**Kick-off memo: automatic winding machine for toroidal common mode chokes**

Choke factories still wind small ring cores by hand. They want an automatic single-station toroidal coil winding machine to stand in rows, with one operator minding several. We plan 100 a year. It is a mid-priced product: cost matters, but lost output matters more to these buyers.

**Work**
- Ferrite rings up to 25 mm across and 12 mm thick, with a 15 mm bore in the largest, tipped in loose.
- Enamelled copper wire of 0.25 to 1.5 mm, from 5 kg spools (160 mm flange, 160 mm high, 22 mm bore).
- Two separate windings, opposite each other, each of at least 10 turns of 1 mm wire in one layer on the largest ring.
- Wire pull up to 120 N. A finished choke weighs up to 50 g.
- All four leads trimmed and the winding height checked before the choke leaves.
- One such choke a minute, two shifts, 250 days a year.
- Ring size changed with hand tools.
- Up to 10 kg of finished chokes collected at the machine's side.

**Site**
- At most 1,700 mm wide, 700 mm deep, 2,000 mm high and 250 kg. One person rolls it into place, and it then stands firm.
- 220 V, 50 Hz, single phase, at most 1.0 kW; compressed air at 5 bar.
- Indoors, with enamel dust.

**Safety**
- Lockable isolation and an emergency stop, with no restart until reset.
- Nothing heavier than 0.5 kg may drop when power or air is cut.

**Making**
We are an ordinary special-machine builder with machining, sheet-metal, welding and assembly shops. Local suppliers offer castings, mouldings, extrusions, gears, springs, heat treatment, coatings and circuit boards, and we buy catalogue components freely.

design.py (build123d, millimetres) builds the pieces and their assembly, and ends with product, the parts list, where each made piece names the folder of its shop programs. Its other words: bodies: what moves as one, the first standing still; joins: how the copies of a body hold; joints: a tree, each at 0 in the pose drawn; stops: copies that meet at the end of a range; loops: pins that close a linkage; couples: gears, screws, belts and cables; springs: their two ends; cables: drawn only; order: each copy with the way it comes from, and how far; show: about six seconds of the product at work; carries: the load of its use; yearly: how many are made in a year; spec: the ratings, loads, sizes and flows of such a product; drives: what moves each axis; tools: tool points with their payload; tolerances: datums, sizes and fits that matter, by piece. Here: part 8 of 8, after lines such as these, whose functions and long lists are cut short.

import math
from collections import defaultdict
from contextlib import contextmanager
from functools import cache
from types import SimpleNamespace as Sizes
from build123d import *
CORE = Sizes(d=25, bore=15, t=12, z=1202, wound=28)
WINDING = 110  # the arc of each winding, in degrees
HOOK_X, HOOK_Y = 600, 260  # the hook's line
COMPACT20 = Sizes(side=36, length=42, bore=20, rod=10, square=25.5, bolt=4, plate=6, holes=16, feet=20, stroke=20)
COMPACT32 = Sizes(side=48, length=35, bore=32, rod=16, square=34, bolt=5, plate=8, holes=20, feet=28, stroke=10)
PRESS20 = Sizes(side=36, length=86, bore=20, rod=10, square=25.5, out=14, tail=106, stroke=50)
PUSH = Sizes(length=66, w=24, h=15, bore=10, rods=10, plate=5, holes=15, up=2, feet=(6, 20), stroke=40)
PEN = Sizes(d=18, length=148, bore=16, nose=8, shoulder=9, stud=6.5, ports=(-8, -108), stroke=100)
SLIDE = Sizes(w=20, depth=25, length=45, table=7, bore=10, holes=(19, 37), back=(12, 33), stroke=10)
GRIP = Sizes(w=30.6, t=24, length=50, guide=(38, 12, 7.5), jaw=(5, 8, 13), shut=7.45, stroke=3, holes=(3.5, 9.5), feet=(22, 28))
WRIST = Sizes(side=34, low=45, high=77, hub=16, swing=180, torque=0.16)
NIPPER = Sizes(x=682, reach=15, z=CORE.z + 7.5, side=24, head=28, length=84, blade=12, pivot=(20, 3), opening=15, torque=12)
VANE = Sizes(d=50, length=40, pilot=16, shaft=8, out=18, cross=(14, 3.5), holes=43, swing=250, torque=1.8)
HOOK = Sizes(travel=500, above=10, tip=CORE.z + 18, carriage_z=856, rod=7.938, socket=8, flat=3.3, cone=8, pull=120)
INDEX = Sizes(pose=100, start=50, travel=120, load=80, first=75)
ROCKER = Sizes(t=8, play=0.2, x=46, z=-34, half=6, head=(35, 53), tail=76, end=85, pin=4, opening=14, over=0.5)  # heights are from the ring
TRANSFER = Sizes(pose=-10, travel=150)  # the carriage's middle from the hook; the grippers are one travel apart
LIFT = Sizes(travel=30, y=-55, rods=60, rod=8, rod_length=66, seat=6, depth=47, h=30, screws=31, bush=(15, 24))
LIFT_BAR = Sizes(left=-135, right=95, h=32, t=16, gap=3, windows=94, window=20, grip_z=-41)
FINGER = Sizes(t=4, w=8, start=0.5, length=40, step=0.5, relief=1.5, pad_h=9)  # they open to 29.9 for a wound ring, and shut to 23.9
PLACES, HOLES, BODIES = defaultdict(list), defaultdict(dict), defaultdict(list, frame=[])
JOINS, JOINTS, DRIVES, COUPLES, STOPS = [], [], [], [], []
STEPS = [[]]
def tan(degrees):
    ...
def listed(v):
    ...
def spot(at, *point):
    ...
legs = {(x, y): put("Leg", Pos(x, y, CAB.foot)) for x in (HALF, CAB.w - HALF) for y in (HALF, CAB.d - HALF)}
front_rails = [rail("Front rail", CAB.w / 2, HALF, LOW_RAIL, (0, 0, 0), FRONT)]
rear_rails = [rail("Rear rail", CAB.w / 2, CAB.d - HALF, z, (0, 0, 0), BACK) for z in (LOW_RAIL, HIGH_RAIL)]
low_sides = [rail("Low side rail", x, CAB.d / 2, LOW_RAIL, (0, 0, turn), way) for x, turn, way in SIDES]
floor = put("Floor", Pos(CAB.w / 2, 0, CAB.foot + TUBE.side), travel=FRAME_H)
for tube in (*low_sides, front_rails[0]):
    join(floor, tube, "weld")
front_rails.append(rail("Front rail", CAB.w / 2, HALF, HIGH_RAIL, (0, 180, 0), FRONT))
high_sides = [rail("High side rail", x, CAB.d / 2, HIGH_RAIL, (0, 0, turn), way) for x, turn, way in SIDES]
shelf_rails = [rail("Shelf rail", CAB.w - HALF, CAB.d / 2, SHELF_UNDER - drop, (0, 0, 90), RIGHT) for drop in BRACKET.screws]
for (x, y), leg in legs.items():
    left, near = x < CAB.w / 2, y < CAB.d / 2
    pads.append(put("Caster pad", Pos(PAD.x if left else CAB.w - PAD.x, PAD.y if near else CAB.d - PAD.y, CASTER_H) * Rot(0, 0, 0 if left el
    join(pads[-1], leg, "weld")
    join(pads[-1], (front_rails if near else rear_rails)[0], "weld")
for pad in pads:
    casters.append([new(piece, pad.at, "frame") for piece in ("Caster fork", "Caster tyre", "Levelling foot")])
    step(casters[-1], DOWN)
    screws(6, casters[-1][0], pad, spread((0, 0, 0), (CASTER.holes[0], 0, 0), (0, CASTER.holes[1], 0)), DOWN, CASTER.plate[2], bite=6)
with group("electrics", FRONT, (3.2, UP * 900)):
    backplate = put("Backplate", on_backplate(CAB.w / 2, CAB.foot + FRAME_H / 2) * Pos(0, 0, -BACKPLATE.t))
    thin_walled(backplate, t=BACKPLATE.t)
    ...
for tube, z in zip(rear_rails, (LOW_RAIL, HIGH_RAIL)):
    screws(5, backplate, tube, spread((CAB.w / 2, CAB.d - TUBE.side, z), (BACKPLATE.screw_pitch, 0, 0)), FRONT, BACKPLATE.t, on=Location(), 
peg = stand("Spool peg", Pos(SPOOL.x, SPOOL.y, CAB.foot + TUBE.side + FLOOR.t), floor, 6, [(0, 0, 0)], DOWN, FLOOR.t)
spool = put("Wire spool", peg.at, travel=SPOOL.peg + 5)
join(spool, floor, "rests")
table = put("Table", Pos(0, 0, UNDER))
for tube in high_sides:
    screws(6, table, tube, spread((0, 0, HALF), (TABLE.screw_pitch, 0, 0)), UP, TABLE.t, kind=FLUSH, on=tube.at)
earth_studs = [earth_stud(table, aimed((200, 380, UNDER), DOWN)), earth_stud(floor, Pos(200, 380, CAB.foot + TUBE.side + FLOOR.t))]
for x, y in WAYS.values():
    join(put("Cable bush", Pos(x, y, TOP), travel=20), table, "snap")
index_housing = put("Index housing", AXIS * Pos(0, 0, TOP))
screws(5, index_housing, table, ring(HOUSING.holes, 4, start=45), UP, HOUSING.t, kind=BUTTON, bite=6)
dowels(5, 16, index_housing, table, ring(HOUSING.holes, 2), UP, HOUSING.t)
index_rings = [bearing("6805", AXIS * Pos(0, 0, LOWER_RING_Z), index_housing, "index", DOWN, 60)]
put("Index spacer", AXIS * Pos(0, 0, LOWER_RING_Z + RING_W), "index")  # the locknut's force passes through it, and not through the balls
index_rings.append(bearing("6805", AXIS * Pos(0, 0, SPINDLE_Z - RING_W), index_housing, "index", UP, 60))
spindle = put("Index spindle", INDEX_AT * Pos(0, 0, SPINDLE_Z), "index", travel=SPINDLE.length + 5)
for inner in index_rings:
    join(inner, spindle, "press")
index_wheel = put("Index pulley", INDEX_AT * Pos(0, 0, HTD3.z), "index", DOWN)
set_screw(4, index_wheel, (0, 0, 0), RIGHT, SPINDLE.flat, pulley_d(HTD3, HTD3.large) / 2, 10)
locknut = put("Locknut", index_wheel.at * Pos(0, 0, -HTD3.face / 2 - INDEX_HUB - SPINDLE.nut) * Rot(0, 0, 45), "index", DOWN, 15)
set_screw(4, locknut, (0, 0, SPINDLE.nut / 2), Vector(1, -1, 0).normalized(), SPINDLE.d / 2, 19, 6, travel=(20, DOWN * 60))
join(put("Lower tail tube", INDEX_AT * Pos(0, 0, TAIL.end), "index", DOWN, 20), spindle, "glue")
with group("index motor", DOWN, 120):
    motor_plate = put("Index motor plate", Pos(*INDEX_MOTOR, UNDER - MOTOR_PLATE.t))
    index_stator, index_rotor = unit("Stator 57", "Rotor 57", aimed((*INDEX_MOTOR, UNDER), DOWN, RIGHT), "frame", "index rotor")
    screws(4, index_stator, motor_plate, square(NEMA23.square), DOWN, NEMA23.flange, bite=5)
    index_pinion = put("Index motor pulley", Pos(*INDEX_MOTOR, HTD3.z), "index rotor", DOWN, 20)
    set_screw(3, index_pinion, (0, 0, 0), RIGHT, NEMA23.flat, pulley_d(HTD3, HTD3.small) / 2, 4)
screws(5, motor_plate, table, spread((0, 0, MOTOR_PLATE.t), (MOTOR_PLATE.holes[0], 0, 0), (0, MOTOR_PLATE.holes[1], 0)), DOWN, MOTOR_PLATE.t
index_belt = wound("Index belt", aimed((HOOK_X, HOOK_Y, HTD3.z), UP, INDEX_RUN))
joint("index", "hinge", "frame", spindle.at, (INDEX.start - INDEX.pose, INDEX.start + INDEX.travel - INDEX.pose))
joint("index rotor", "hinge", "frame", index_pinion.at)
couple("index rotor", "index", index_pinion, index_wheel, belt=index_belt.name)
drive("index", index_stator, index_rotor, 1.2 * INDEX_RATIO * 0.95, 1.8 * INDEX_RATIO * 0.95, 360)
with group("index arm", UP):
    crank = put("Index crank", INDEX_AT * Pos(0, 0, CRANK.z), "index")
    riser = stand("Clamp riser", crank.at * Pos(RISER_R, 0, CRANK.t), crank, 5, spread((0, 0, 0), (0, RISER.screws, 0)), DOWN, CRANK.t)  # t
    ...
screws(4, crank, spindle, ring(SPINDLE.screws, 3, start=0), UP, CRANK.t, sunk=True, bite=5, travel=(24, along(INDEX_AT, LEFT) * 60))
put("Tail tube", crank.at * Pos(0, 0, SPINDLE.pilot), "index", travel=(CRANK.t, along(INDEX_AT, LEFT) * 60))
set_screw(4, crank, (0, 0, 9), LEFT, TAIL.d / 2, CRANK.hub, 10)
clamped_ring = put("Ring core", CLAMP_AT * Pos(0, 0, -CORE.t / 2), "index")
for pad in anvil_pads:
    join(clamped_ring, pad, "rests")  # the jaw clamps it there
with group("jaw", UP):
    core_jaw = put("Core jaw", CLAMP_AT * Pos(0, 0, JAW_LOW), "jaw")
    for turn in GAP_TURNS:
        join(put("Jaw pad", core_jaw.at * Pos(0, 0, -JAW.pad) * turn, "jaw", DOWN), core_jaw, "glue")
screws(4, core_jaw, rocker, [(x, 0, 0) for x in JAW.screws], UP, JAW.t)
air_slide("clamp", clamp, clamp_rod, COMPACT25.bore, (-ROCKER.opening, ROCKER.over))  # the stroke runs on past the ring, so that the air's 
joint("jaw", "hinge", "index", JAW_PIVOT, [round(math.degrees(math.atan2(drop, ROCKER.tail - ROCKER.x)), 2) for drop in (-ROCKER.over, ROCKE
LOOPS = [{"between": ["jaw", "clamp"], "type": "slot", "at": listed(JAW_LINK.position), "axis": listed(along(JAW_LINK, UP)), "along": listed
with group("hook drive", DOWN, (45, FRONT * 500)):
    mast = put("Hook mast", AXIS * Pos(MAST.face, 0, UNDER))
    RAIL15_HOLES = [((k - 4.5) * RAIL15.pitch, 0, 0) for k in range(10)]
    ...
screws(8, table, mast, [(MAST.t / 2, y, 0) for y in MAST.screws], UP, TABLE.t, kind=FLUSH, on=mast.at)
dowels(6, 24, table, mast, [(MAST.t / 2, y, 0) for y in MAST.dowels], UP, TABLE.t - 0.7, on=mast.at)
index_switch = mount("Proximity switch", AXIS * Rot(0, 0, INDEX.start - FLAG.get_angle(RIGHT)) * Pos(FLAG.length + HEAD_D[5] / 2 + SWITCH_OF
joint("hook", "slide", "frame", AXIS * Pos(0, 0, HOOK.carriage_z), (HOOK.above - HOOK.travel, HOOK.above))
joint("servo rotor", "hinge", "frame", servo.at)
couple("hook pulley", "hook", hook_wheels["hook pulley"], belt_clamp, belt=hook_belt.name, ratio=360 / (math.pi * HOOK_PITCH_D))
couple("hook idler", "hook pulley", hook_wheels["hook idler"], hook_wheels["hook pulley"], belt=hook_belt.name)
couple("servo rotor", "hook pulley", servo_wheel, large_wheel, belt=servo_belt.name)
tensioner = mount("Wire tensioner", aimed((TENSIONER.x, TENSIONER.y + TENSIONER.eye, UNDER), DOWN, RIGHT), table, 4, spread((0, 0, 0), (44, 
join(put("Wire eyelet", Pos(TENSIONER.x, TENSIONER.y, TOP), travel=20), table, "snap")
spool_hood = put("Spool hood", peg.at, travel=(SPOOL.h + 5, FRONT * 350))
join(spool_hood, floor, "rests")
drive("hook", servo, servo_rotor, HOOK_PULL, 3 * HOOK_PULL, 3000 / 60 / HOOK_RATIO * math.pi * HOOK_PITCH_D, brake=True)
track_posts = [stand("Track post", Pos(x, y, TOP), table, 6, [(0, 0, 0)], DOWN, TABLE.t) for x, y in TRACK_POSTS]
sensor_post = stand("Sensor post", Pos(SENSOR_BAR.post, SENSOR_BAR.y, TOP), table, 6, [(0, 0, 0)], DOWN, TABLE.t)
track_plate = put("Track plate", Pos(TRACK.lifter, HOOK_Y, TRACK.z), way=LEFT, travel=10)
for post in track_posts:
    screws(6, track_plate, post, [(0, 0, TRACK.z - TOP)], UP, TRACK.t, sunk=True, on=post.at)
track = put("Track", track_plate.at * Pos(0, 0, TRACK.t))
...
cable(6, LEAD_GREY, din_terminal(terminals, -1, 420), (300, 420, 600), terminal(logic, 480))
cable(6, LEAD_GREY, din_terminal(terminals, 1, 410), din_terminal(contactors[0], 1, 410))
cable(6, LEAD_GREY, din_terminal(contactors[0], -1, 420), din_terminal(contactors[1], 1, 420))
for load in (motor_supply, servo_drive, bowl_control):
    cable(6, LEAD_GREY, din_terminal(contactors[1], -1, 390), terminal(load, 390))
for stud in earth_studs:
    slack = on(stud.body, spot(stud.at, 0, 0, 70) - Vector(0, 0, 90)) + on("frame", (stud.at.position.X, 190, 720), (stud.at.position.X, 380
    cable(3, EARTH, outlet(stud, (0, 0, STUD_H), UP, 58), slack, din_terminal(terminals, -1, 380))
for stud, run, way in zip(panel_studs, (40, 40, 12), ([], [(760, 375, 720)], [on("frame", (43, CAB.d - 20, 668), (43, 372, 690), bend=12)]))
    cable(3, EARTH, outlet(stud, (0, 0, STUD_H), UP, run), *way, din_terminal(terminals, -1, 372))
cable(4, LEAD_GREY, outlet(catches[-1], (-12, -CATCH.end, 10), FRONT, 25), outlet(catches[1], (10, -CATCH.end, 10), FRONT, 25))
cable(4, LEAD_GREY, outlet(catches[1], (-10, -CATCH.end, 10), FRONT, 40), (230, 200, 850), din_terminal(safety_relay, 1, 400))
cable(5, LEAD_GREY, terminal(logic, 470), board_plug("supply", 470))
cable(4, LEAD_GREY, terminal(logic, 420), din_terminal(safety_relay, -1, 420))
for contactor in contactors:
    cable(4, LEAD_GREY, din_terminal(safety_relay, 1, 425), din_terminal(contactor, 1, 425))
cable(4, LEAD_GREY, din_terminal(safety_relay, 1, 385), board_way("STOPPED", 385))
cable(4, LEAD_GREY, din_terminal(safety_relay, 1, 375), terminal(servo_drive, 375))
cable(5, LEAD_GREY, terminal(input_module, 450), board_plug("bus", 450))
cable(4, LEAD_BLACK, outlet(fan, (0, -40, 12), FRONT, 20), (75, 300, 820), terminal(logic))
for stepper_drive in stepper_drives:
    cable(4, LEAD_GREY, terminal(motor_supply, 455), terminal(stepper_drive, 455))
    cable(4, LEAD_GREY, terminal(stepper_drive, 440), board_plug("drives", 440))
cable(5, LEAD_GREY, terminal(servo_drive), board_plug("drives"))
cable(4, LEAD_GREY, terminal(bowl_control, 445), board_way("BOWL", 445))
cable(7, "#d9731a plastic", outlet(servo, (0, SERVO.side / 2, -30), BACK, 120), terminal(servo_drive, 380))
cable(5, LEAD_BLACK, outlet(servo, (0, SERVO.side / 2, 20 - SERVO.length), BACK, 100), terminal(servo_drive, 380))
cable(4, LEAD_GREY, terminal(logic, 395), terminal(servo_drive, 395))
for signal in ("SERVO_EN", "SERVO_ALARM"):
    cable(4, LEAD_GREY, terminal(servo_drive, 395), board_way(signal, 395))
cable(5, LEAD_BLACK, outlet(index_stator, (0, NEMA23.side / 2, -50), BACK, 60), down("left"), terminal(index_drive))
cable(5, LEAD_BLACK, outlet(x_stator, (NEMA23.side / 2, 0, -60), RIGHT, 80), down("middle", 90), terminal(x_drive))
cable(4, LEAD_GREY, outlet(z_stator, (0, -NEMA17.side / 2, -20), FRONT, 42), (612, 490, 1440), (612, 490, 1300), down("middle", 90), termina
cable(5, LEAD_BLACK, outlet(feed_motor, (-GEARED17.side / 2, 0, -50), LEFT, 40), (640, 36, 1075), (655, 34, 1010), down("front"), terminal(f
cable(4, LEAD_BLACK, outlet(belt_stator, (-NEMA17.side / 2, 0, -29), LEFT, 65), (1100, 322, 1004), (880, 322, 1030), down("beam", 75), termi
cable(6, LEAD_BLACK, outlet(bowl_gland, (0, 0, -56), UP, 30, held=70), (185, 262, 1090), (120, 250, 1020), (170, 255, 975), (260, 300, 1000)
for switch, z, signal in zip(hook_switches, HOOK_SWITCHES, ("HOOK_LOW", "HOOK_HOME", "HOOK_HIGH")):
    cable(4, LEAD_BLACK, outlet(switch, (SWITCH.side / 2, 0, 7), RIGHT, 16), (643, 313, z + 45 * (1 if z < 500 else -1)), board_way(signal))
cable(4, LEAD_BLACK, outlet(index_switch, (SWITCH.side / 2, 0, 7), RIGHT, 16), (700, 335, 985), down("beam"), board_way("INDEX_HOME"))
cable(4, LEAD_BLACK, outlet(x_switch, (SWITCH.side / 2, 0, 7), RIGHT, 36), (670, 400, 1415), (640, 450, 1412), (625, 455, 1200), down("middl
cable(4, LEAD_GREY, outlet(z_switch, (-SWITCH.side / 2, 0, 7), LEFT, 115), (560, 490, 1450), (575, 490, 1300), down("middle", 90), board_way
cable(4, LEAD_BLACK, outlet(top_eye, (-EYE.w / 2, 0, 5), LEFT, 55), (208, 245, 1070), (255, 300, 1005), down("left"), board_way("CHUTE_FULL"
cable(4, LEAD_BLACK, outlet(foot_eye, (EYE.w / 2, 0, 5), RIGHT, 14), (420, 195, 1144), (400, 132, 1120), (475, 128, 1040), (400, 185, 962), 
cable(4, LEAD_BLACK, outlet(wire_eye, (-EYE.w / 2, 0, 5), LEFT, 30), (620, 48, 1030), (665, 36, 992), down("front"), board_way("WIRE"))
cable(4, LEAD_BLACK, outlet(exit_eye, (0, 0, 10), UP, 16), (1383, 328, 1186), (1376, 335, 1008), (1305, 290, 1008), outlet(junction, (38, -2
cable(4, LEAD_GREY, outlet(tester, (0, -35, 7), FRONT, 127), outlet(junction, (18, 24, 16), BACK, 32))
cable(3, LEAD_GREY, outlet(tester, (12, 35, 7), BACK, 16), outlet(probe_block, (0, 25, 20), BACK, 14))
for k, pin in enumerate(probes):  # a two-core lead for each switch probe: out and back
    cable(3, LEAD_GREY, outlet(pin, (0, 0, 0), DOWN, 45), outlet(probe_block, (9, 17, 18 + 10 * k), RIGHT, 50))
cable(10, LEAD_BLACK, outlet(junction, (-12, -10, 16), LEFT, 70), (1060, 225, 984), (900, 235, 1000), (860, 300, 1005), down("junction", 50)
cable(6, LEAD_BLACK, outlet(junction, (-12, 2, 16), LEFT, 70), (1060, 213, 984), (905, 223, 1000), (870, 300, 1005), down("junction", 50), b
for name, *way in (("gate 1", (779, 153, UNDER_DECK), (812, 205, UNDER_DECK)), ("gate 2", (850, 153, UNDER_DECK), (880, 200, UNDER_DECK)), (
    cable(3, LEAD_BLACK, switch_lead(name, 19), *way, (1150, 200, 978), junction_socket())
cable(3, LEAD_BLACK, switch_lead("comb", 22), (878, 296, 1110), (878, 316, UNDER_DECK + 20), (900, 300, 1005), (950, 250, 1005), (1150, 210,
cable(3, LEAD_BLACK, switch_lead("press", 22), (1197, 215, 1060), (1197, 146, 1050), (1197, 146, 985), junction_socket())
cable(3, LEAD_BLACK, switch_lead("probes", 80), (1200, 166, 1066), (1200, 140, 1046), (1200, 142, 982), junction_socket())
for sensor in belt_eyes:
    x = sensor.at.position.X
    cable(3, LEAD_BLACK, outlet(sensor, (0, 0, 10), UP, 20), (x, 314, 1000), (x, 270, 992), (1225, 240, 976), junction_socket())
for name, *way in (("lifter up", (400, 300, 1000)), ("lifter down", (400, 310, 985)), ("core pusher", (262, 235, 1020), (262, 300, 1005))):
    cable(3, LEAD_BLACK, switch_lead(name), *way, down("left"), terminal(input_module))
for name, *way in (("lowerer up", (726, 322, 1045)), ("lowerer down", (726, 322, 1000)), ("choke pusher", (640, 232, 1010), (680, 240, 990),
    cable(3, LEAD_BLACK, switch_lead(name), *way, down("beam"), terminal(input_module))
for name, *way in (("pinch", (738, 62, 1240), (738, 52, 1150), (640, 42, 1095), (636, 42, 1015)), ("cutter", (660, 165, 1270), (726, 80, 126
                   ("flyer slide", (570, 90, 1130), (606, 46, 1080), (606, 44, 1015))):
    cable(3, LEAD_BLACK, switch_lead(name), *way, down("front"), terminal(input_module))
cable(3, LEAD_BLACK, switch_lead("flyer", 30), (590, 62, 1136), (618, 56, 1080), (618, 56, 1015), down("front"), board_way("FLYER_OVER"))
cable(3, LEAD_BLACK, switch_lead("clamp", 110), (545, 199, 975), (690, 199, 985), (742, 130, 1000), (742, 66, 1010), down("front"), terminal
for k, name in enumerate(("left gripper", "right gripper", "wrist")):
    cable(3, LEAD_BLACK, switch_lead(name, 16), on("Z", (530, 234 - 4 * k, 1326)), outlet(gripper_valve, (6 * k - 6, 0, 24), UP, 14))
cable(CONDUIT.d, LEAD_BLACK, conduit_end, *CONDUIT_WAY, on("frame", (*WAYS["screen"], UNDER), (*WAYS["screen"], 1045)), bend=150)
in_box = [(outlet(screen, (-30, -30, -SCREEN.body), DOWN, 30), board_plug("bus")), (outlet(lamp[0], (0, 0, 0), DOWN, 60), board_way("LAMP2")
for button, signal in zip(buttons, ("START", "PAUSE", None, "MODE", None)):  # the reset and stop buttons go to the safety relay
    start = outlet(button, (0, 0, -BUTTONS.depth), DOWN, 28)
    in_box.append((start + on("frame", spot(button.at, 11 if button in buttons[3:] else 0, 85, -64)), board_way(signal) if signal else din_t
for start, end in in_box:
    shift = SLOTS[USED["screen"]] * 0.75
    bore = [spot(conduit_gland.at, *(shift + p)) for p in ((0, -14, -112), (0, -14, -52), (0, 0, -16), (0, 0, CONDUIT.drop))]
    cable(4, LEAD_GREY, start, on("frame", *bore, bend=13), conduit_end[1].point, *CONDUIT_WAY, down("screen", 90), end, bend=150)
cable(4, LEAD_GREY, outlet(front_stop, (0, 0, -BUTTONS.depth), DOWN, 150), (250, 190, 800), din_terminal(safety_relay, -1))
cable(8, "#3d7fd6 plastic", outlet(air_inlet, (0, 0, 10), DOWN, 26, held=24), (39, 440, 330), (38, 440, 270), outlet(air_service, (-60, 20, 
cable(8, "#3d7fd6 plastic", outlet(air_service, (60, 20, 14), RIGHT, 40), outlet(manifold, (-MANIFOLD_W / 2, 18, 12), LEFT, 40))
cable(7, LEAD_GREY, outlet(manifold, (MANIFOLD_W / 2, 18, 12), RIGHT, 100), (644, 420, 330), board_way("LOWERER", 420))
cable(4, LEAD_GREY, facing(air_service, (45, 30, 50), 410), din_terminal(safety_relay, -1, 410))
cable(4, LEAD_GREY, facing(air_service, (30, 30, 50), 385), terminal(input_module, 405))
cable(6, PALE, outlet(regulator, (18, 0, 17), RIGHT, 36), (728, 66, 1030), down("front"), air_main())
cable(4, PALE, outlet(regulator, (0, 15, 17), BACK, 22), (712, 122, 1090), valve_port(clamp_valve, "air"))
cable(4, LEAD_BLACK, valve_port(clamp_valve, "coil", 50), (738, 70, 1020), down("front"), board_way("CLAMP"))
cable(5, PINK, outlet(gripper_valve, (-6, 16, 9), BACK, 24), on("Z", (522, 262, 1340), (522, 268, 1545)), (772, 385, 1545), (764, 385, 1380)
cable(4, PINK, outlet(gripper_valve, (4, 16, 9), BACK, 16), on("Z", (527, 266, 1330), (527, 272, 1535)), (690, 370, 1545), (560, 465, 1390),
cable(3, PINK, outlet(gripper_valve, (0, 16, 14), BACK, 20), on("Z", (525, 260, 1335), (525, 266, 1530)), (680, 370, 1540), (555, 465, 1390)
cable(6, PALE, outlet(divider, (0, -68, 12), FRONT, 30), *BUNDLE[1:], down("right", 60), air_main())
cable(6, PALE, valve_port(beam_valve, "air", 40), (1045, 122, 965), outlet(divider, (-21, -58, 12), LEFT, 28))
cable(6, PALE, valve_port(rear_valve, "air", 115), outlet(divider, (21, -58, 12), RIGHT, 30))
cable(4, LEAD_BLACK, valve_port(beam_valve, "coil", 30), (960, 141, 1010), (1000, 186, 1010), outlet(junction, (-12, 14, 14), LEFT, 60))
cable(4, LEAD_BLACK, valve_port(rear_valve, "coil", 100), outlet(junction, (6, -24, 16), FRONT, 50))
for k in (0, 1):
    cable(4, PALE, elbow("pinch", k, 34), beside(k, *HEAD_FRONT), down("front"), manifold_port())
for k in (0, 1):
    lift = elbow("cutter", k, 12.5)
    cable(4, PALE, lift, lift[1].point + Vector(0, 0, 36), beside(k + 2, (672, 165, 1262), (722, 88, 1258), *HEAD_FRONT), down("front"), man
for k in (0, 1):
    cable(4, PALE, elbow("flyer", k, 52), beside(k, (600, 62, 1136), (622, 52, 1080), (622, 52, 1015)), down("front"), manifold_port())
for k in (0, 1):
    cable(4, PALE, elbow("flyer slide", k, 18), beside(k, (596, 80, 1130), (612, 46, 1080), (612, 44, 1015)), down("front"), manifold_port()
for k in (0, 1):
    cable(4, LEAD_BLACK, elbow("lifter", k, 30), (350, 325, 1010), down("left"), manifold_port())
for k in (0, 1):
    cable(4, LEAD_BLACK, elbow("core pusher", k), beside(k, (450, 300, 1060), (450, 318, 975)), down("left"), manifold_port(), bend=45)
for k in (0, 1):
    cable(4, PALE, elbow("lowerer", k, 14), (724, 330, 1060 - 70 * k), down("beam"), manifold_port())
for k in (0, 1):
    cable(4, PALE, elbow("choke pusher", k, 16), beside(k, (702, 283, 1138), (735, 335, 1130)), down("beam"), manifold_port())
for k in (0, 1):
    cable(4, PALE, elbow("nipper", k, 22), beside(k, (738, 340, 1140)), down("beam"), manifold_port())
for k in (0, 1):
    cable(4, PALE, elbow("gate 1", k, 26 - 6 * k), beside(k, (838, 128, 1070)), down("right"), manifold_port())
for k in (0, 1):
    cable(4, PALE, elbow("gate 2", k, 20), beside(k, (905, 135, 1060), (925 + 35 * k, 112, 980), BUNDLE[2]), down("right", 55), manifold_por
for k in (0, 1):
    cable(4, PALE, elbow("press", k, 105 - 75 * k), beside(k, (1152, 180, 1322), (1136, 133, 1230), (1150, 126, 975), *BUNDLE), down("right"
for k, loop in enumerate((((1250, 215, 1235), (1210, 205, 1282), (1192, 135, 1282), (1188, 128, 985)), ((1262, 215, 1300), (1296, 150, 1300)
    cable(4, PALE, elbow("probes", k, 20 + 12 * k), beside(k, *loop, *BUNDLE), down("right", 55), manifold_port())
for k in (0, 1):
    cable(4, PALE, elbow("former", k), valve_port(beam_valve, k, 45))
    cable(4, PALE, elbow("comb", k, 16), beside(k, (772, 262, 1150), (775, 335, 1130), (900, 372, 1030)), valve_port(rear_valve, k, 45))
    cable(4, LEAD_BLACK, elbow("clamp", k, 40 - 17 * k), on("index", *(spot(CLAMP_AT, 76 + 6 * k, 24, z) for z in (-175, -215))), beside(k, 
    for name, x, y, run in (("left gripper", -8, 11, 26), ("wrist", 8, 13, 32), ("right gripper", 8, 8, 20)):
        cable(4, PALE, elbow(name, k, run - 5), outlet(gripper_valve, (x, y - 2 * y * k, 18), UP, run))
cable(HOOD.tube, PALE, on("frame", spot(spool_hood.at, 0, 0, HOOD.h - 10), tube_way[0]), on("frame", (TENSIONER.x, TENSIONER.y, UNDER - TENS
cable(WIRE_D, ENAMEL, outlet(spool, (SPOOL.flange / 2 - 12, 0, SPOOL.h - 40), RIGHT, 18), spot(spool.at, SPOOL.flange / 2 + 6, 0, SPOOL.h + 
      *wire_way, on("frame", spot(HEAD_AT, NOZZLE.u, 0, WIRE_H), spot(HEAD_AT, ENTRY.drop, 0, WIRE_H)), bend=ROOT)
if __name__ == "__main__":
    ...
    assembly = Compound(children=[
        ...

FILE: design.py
        *[place * make_screw("Cap screw M4x20") for place in PLACES["Cap screw M4x20"]],  # Cap screw M4x20
        *[place * make_screw("Cap screw M4x25") for place in PLACES["Cap screw M4x25"]],  # Cap screw M4x25
        *[place * make_screw("Cap screw M4x30") for place in PLACES["Cap screw M4x30"]],  # Cap screw M4x30
        *[place * make_screw("Cap screw M4x35") for place in PLACES["Cap screw M4x35"]],  # Cap screw M4x35
        *[place * make_screw("Cap screw M4x40") for place in PLACES["Cap screw M4x40"]],  # Cap screw M4x40
        *[place * make_screw("Cap screw M4x50") for place in PLACES["Cap screw M4x50"]],  # Cap screw M4x50
        *[place * make_screw("Cap screw M4x55") for place in PLACES["Cap screw M4x55"]],  # Cap screw M4x55
        *[place * make_screw("Cap screw M4x60") for place in PLACES["Cap screw M4x60"]],  # Cap screw M4x60
        *[place * make_screw("Cap screw M5x8") for place in PLACES["Cap screw M5x8"]],  # Cap screw M5x8
        *[place * make_screw("Cap screw M5x12") for place in PLACES["Cap screw M5x12"]],  # Cap screw M5x12
        *[place * make_screw("Cap screw M5x16") for place in PLACES["Cap screw M5x16"]],  # Cap screw M5x16
        *[place * make_screw("Cap screw M5x20") for place in PLACES["Cap screw M5x20"]],  # Cap screw M5x20
        *[place * make_screw("Cap screw M5x25") for place in PLACES["Cap screw M5x25"]],  # Cap screw M5x25
        PLACES["Cap screw M5x30"][0] * make_screw("Cap screw M5x30"),  # Cap screw M5x30-1
        *[place * make_screw("Cap screw M6x10") for place in PLACES["Cap screw M6x10"]],  # Cap screw M6x10
        *[place * make_screw("Cap screw M6x16") for place in PLACES["Cap screw M6x16"]],  # Cap screw M6x16
        *[place * make_screw("Cap screw M6x20") for place in PLACES["Cap screw M6x20"]],  # Cap screw M6x20
        *[place * make_screw("Cap screw M6x25") for place in PLACES["Cap screw M6x25"]],  # Cap screw M6x25
        *[place * make_screw("Cap screw M6x35") for place in PLACES["Cap screw M6x35"]],  # Cap screw M6x35
        *[place * make_screw("Cap screw M8x25") for place in PLACES["Cap screw M8x25"]],  # Cap screw M8x25
        *[place * make_screw("Button screw M3x5") for place in PLACES["Button screw M3x5"]],  # Button screw M3x5
        *[place * make_screw("Button screw M3x6") for place in PLACES["Button screw M3x6"]],  # Button screw M3x6
        *[place * make_screw("Button screw M3x8") for place in PLACES["Button screw M3x8"]],  # Button screw M3x8
        *[place * make_screw("Button screw M4x6") for place in PLACES["Button screw M4x6"]],  # Button screw M4x6
        *[place * make_screw("Button screw M4x8") for place in PLACES["Button screw M4x8"]],  # Button screw M4x8
        *[place * make_screw("Button screw M5x12") for place in PLACES["Button screw M5x12"]],  # Button screw M5x12
        PLACES["Flush screw M3x16"][0] * make_screw("Flush screw M3x16"),  # Flush screw M3x16-1
        *[place * make_screw("Flush screw M4x16") for place in PLACES["Flush screw M4x16"]],  # Flush screw M4x16
        *[place * make_screw("Flush screw M4x20") for place in PLACES["Flush screw M4x20"]],  # Flush screw M4x20
        *[place * make_screw("Flush screw M4x55") for place in PLACES["Flush screw M4x55"]],  # Flush screw M4x55
        *[place * make_screw("Flush screw M5x16") for place in PLACES["Flush screw M5x16"]],  # Flush screw M5x16
        *[place * make_screw("Flush screw M6x25") for place in PLACES["Flush screw M6x25"]],  # Flush screw M6x25
        *[place * make_screw("Flush screw M8x25") for place in PLACES["Flush screw M8x25"]],  # Flush screw M8x25
        PLACES["Set screw M2.5x3"][0] * make_screw("Set screw M2.5x3"),  # Set screw M2.5x3-1
        PLACES["Set screw M3x3"][0] * make_screw("Set screw M3x3"),  # Set screw M3x3-1
        *[place * make_screw("Set screw M3x4") for place in PLACES["Set screw M3x4"]],  # Set screw M3x4
        *[place * make_screw("Set screw M3x5") for place in PLACES["Set screw M3x5"]],  # Set screw M3x5
        PLACES["Set screw M3x6"][0] * make_screw("Set screw M3x6"),  # Set screw M3x6-1
        PLACES["Set screw M4x4"][0] * make_screw("Set screw M4x4"),  # Set screw M4x4-1
        *[place * make_screw("Set screw M4x5") for place in PLACES["Set screw M4x5"]],  # Set screw M4x5
        *[place * make_screw("Set screw M4x6") for place in PLACES["Set screw M4x6"]],  # Set screw M4x6
        *[place * make_screw("Set screw M4x10") for place in PLACES["Set screw M4x10"]],  # Set screw M4x10
        *[place * make_screw("Set screw M5x8") for place in PLACES["Set screw M5x8"]],  # Set screw M5x8
        PLACES["Set screw M5x16"][0] * make_screw("Set screw M5x16"),  # Set screw M5x16-1
    ])

FINGERS = [f"{side} gripper jaw {k}" for side in ("left", "right") for k in (1, 2)]
ON_RING = round(CORE.d / 2 - (GRIP.shut + GRIP.stroke + GRIP.jaw[0] - FINGER.step), 2)

PICK, PLACE = (side * TRANSFER.travel / 2 - TRANSFER.pose for side in (-1, 1))
LEAD_OFF = NIPPER.reach * tan(WINDING / 2)  # where a lead crosses the nipper's edge, from the ring's middle
LOAD, PITCH_TURN = INDEX.load - INDEX.pose, 8


def moves(*steps):
    return [{"move": move, "seconds": seconds} for seconds, move in steps]


def one_turn(index, **beside):
    """The flyer lays the tail over the ring, the hook pulls it through, and the flyer goes home."""
    return moves((0.25, {"flyer": VANE.swing}), (0.35, {"hook": HOOK.above, **beside}), (0.35, {"hook": HOOK.above - HOOK.travel, **dict.fromkeys(beside, 0)}), (0.05, {"flyer slide": SLIDE.stroke}),
                 (0.25, {"flyer": 0, "index": index - INDEX.pose}), (0.05, {"flyer slide": 0}))


product = {
    "name": "Single-station toroidal hook winder",
    "yearly": 100,

    "pieces": PIECES,
    "bodies": BODIES,
    "joins": JOINS,
    "joints": JOINTS,
    "stops": STOPS,
    "loops": LOOPS,
    "springs": SPRINGS,
    "couples": COUPLES,
    "drives": DRIVES,
    "tools": [{"on": "Gripper body-1", "at": listed(spot(lift_bar.at, -TRANSFER.travel / 2, -(LIFT_BAR.t + GRIP.t) / 2, LIFT_BAR.grip_z - FINGER.length + FINGER.pad_h / 2)), "payload_kg": 0.05},
              {"on": needle.name, "at": [HOOK_X, HOOK_Y, HOOK.tip], "payload_kg": HOOK.pull / 10}],
    # Mains, 220 V 4.5 A: cord > lockable main switch > C10 breaker > filter > terminals > logic supply, and two contactors in series > stepper supply,
    #   servo drive, bowl controller. All mains terminals are covered or finger-safe, and the winding wire runs past them in its hood and tube.
    #   The cord's earth goes from the terminals to studs on the table, the floor, both doors and the three panels, and by the rail
    #   to the backplate; the leads of the servo and the bowl's magnet carry their own.
    # 48 V 7.3 A, stepper supply: five drives of 4.2 A peak, each with a 4-core lead to its motor: index and X (2.8 A), feed (1.7 A), Z and belt (1.5 A).
    # Servo drive, 400 W 2.8 A (9 A peak): power and 24 V brake lead, and encoder lead, to the hook's servo; step, enable and alarm leads to the board.
    # Bowl controller, 220 V 1 A: one lead to the magnet, tuned to the springs near 110 Hz; the board starts it.
    # 24 V 6.5 A, logic supply: motion board (3 A fuse), safety relay, fan, the servo drive's brake output (0.3 A), and through the board the screen, input module, lamp, sensors and valves.
    # Motion board: step and direction to the six drives; 24 transistor outputs to the manifold's multi-core lead, the clamp valve, the gripper and wrist valves,
    #   the bowl, the lamp and, by the junction box's output trunk, the former and comb valves; optocoupler inputs from three hook switches, the index, X and Z switches,
    #   two core sensors, the wire sensor, both ends of the flyer's swing, the safety relay's signal contact, and the start, pause and selector buttons; RS-485 to the screen and the input module.
    # Input module: both ends of every other air unit, the air's pressure switch and, by the junction box's input trunk, the belt and exit sensors and the tester.
    #   No move starts until the switches report the last one done; the hook rises only with the flyer at an end of its swing and the clamp shut.
    # Both stop buttons and both door switches: two channels to the safety relay. Its own contacts feed the two contactors' coils, the servo drive's safe torque off and the dump valve,
    #   so a stop drops the hook's brake and lets out all air, and the spring holds Z up. It closes again only on the reset button, and if both contactors' mirror contacts show them open.
    # Air, 5 bar: inlet > service unit > manifold, clamp regulator, gripper valve and the beam's flow divider. All passages lie in bought units and tubes.
    "cables": CABLES,
    "order": STEPS[0],
    "show": [*moves((0.25, {"hook": -60, "index": LOAD, "core pusher": PUSH.stroke, "gate 2": COMPACT20.stroke}),
                    (0.35, {"X": PICK, "core pusher": 0, "lifter": PEN.stroke, "clamp": -ROCKER.opening, "belt": 360}),
                    (0.12, {"Z": -LIFT.travel, "gate 2": 0}),
                    (0.08, dict.fromkeys(FINGERS, ON_RING)),
                    (0.08, dict.fromkeys(FINGERS, 0)),
                    (0.3, {"Z": 0, "lifter": 0, "comb": SLIDE.stroke}),
                    (0.3, {"X": round(PICK + NIPPER.x - HOOK_X - LEAD_OFF), "wrist": WRIST.swing, "comb": 0}),
                    (0.12, {"Z": -LIFT.travel}),
                    (0.08, {"nipper": NIPPER.opening}),
                    (0.08, {"nipper": 0}),
                    (0.2, {"X": round(PICK + NIPPER.x - HOOK_X + LEAD_OFF), "Z": CORE.t + 2 - LIFT.travel}),
                    (0.08, {"nipper": NIPPER.opening}),
                    (0.1, {"nipper": 0, "Z": 0}),
                    (0.35, {"X": PLACE, "lowerer": PEN.stroke}),
                    (0.12, {"Z": -LIFT.travel}),
                    (0.08, {"clamp": 0}),
                    (0.35, {"Z": 0, "lowerer": 0}),
                    (0.5, {"X": 0, "wrist": 0, "index": INDEX.first - INDEX.pose, "feed": 360, "gate 1": COMPACT20.stroke}),
                    (0.15, {"hook": HOOK.above, "choke pusher": PUSH.stroke}),
                    (0.35, {"hook": HOOK.above - HOOK.travel, "choke pusher": 0, "gate 1": 0, "belt": 660})),
             *one_turn(INDEX.first + PITCH_TURN, former=COMPACT32.stroke, press=PRESS20.stroke, probes=SLIDE.stroke),
             *one_turn(INDEX.start + INDEX.travel),
             *moves((0.1, {"cutter": COMPACT32.stroke}), (0.4, {"hook": 0, "index": 0, "cutter": 0, "belt": 1020}))],
    # These pairs are aligned and screwed first, and their dowel holes are then reamed through both pieces.
    "tolerances": {"together": [["Table", piece] for piece in ("Hook mast", "Column", "Pedestal foot", "Index housing", "Screen post")] + [["Pedestal", piece] for piece in ("Pedestal foot", "Head plate")]},
    "carries": [{"on": [shelf.name], "newtons": 100}],
    "spec": {"size": [1500, None, 1800], "grams": 202000, "volts": 220, "watts": 1000, "loads": [{"joint": "hook", "newtons": HOOK.pull}]},
}
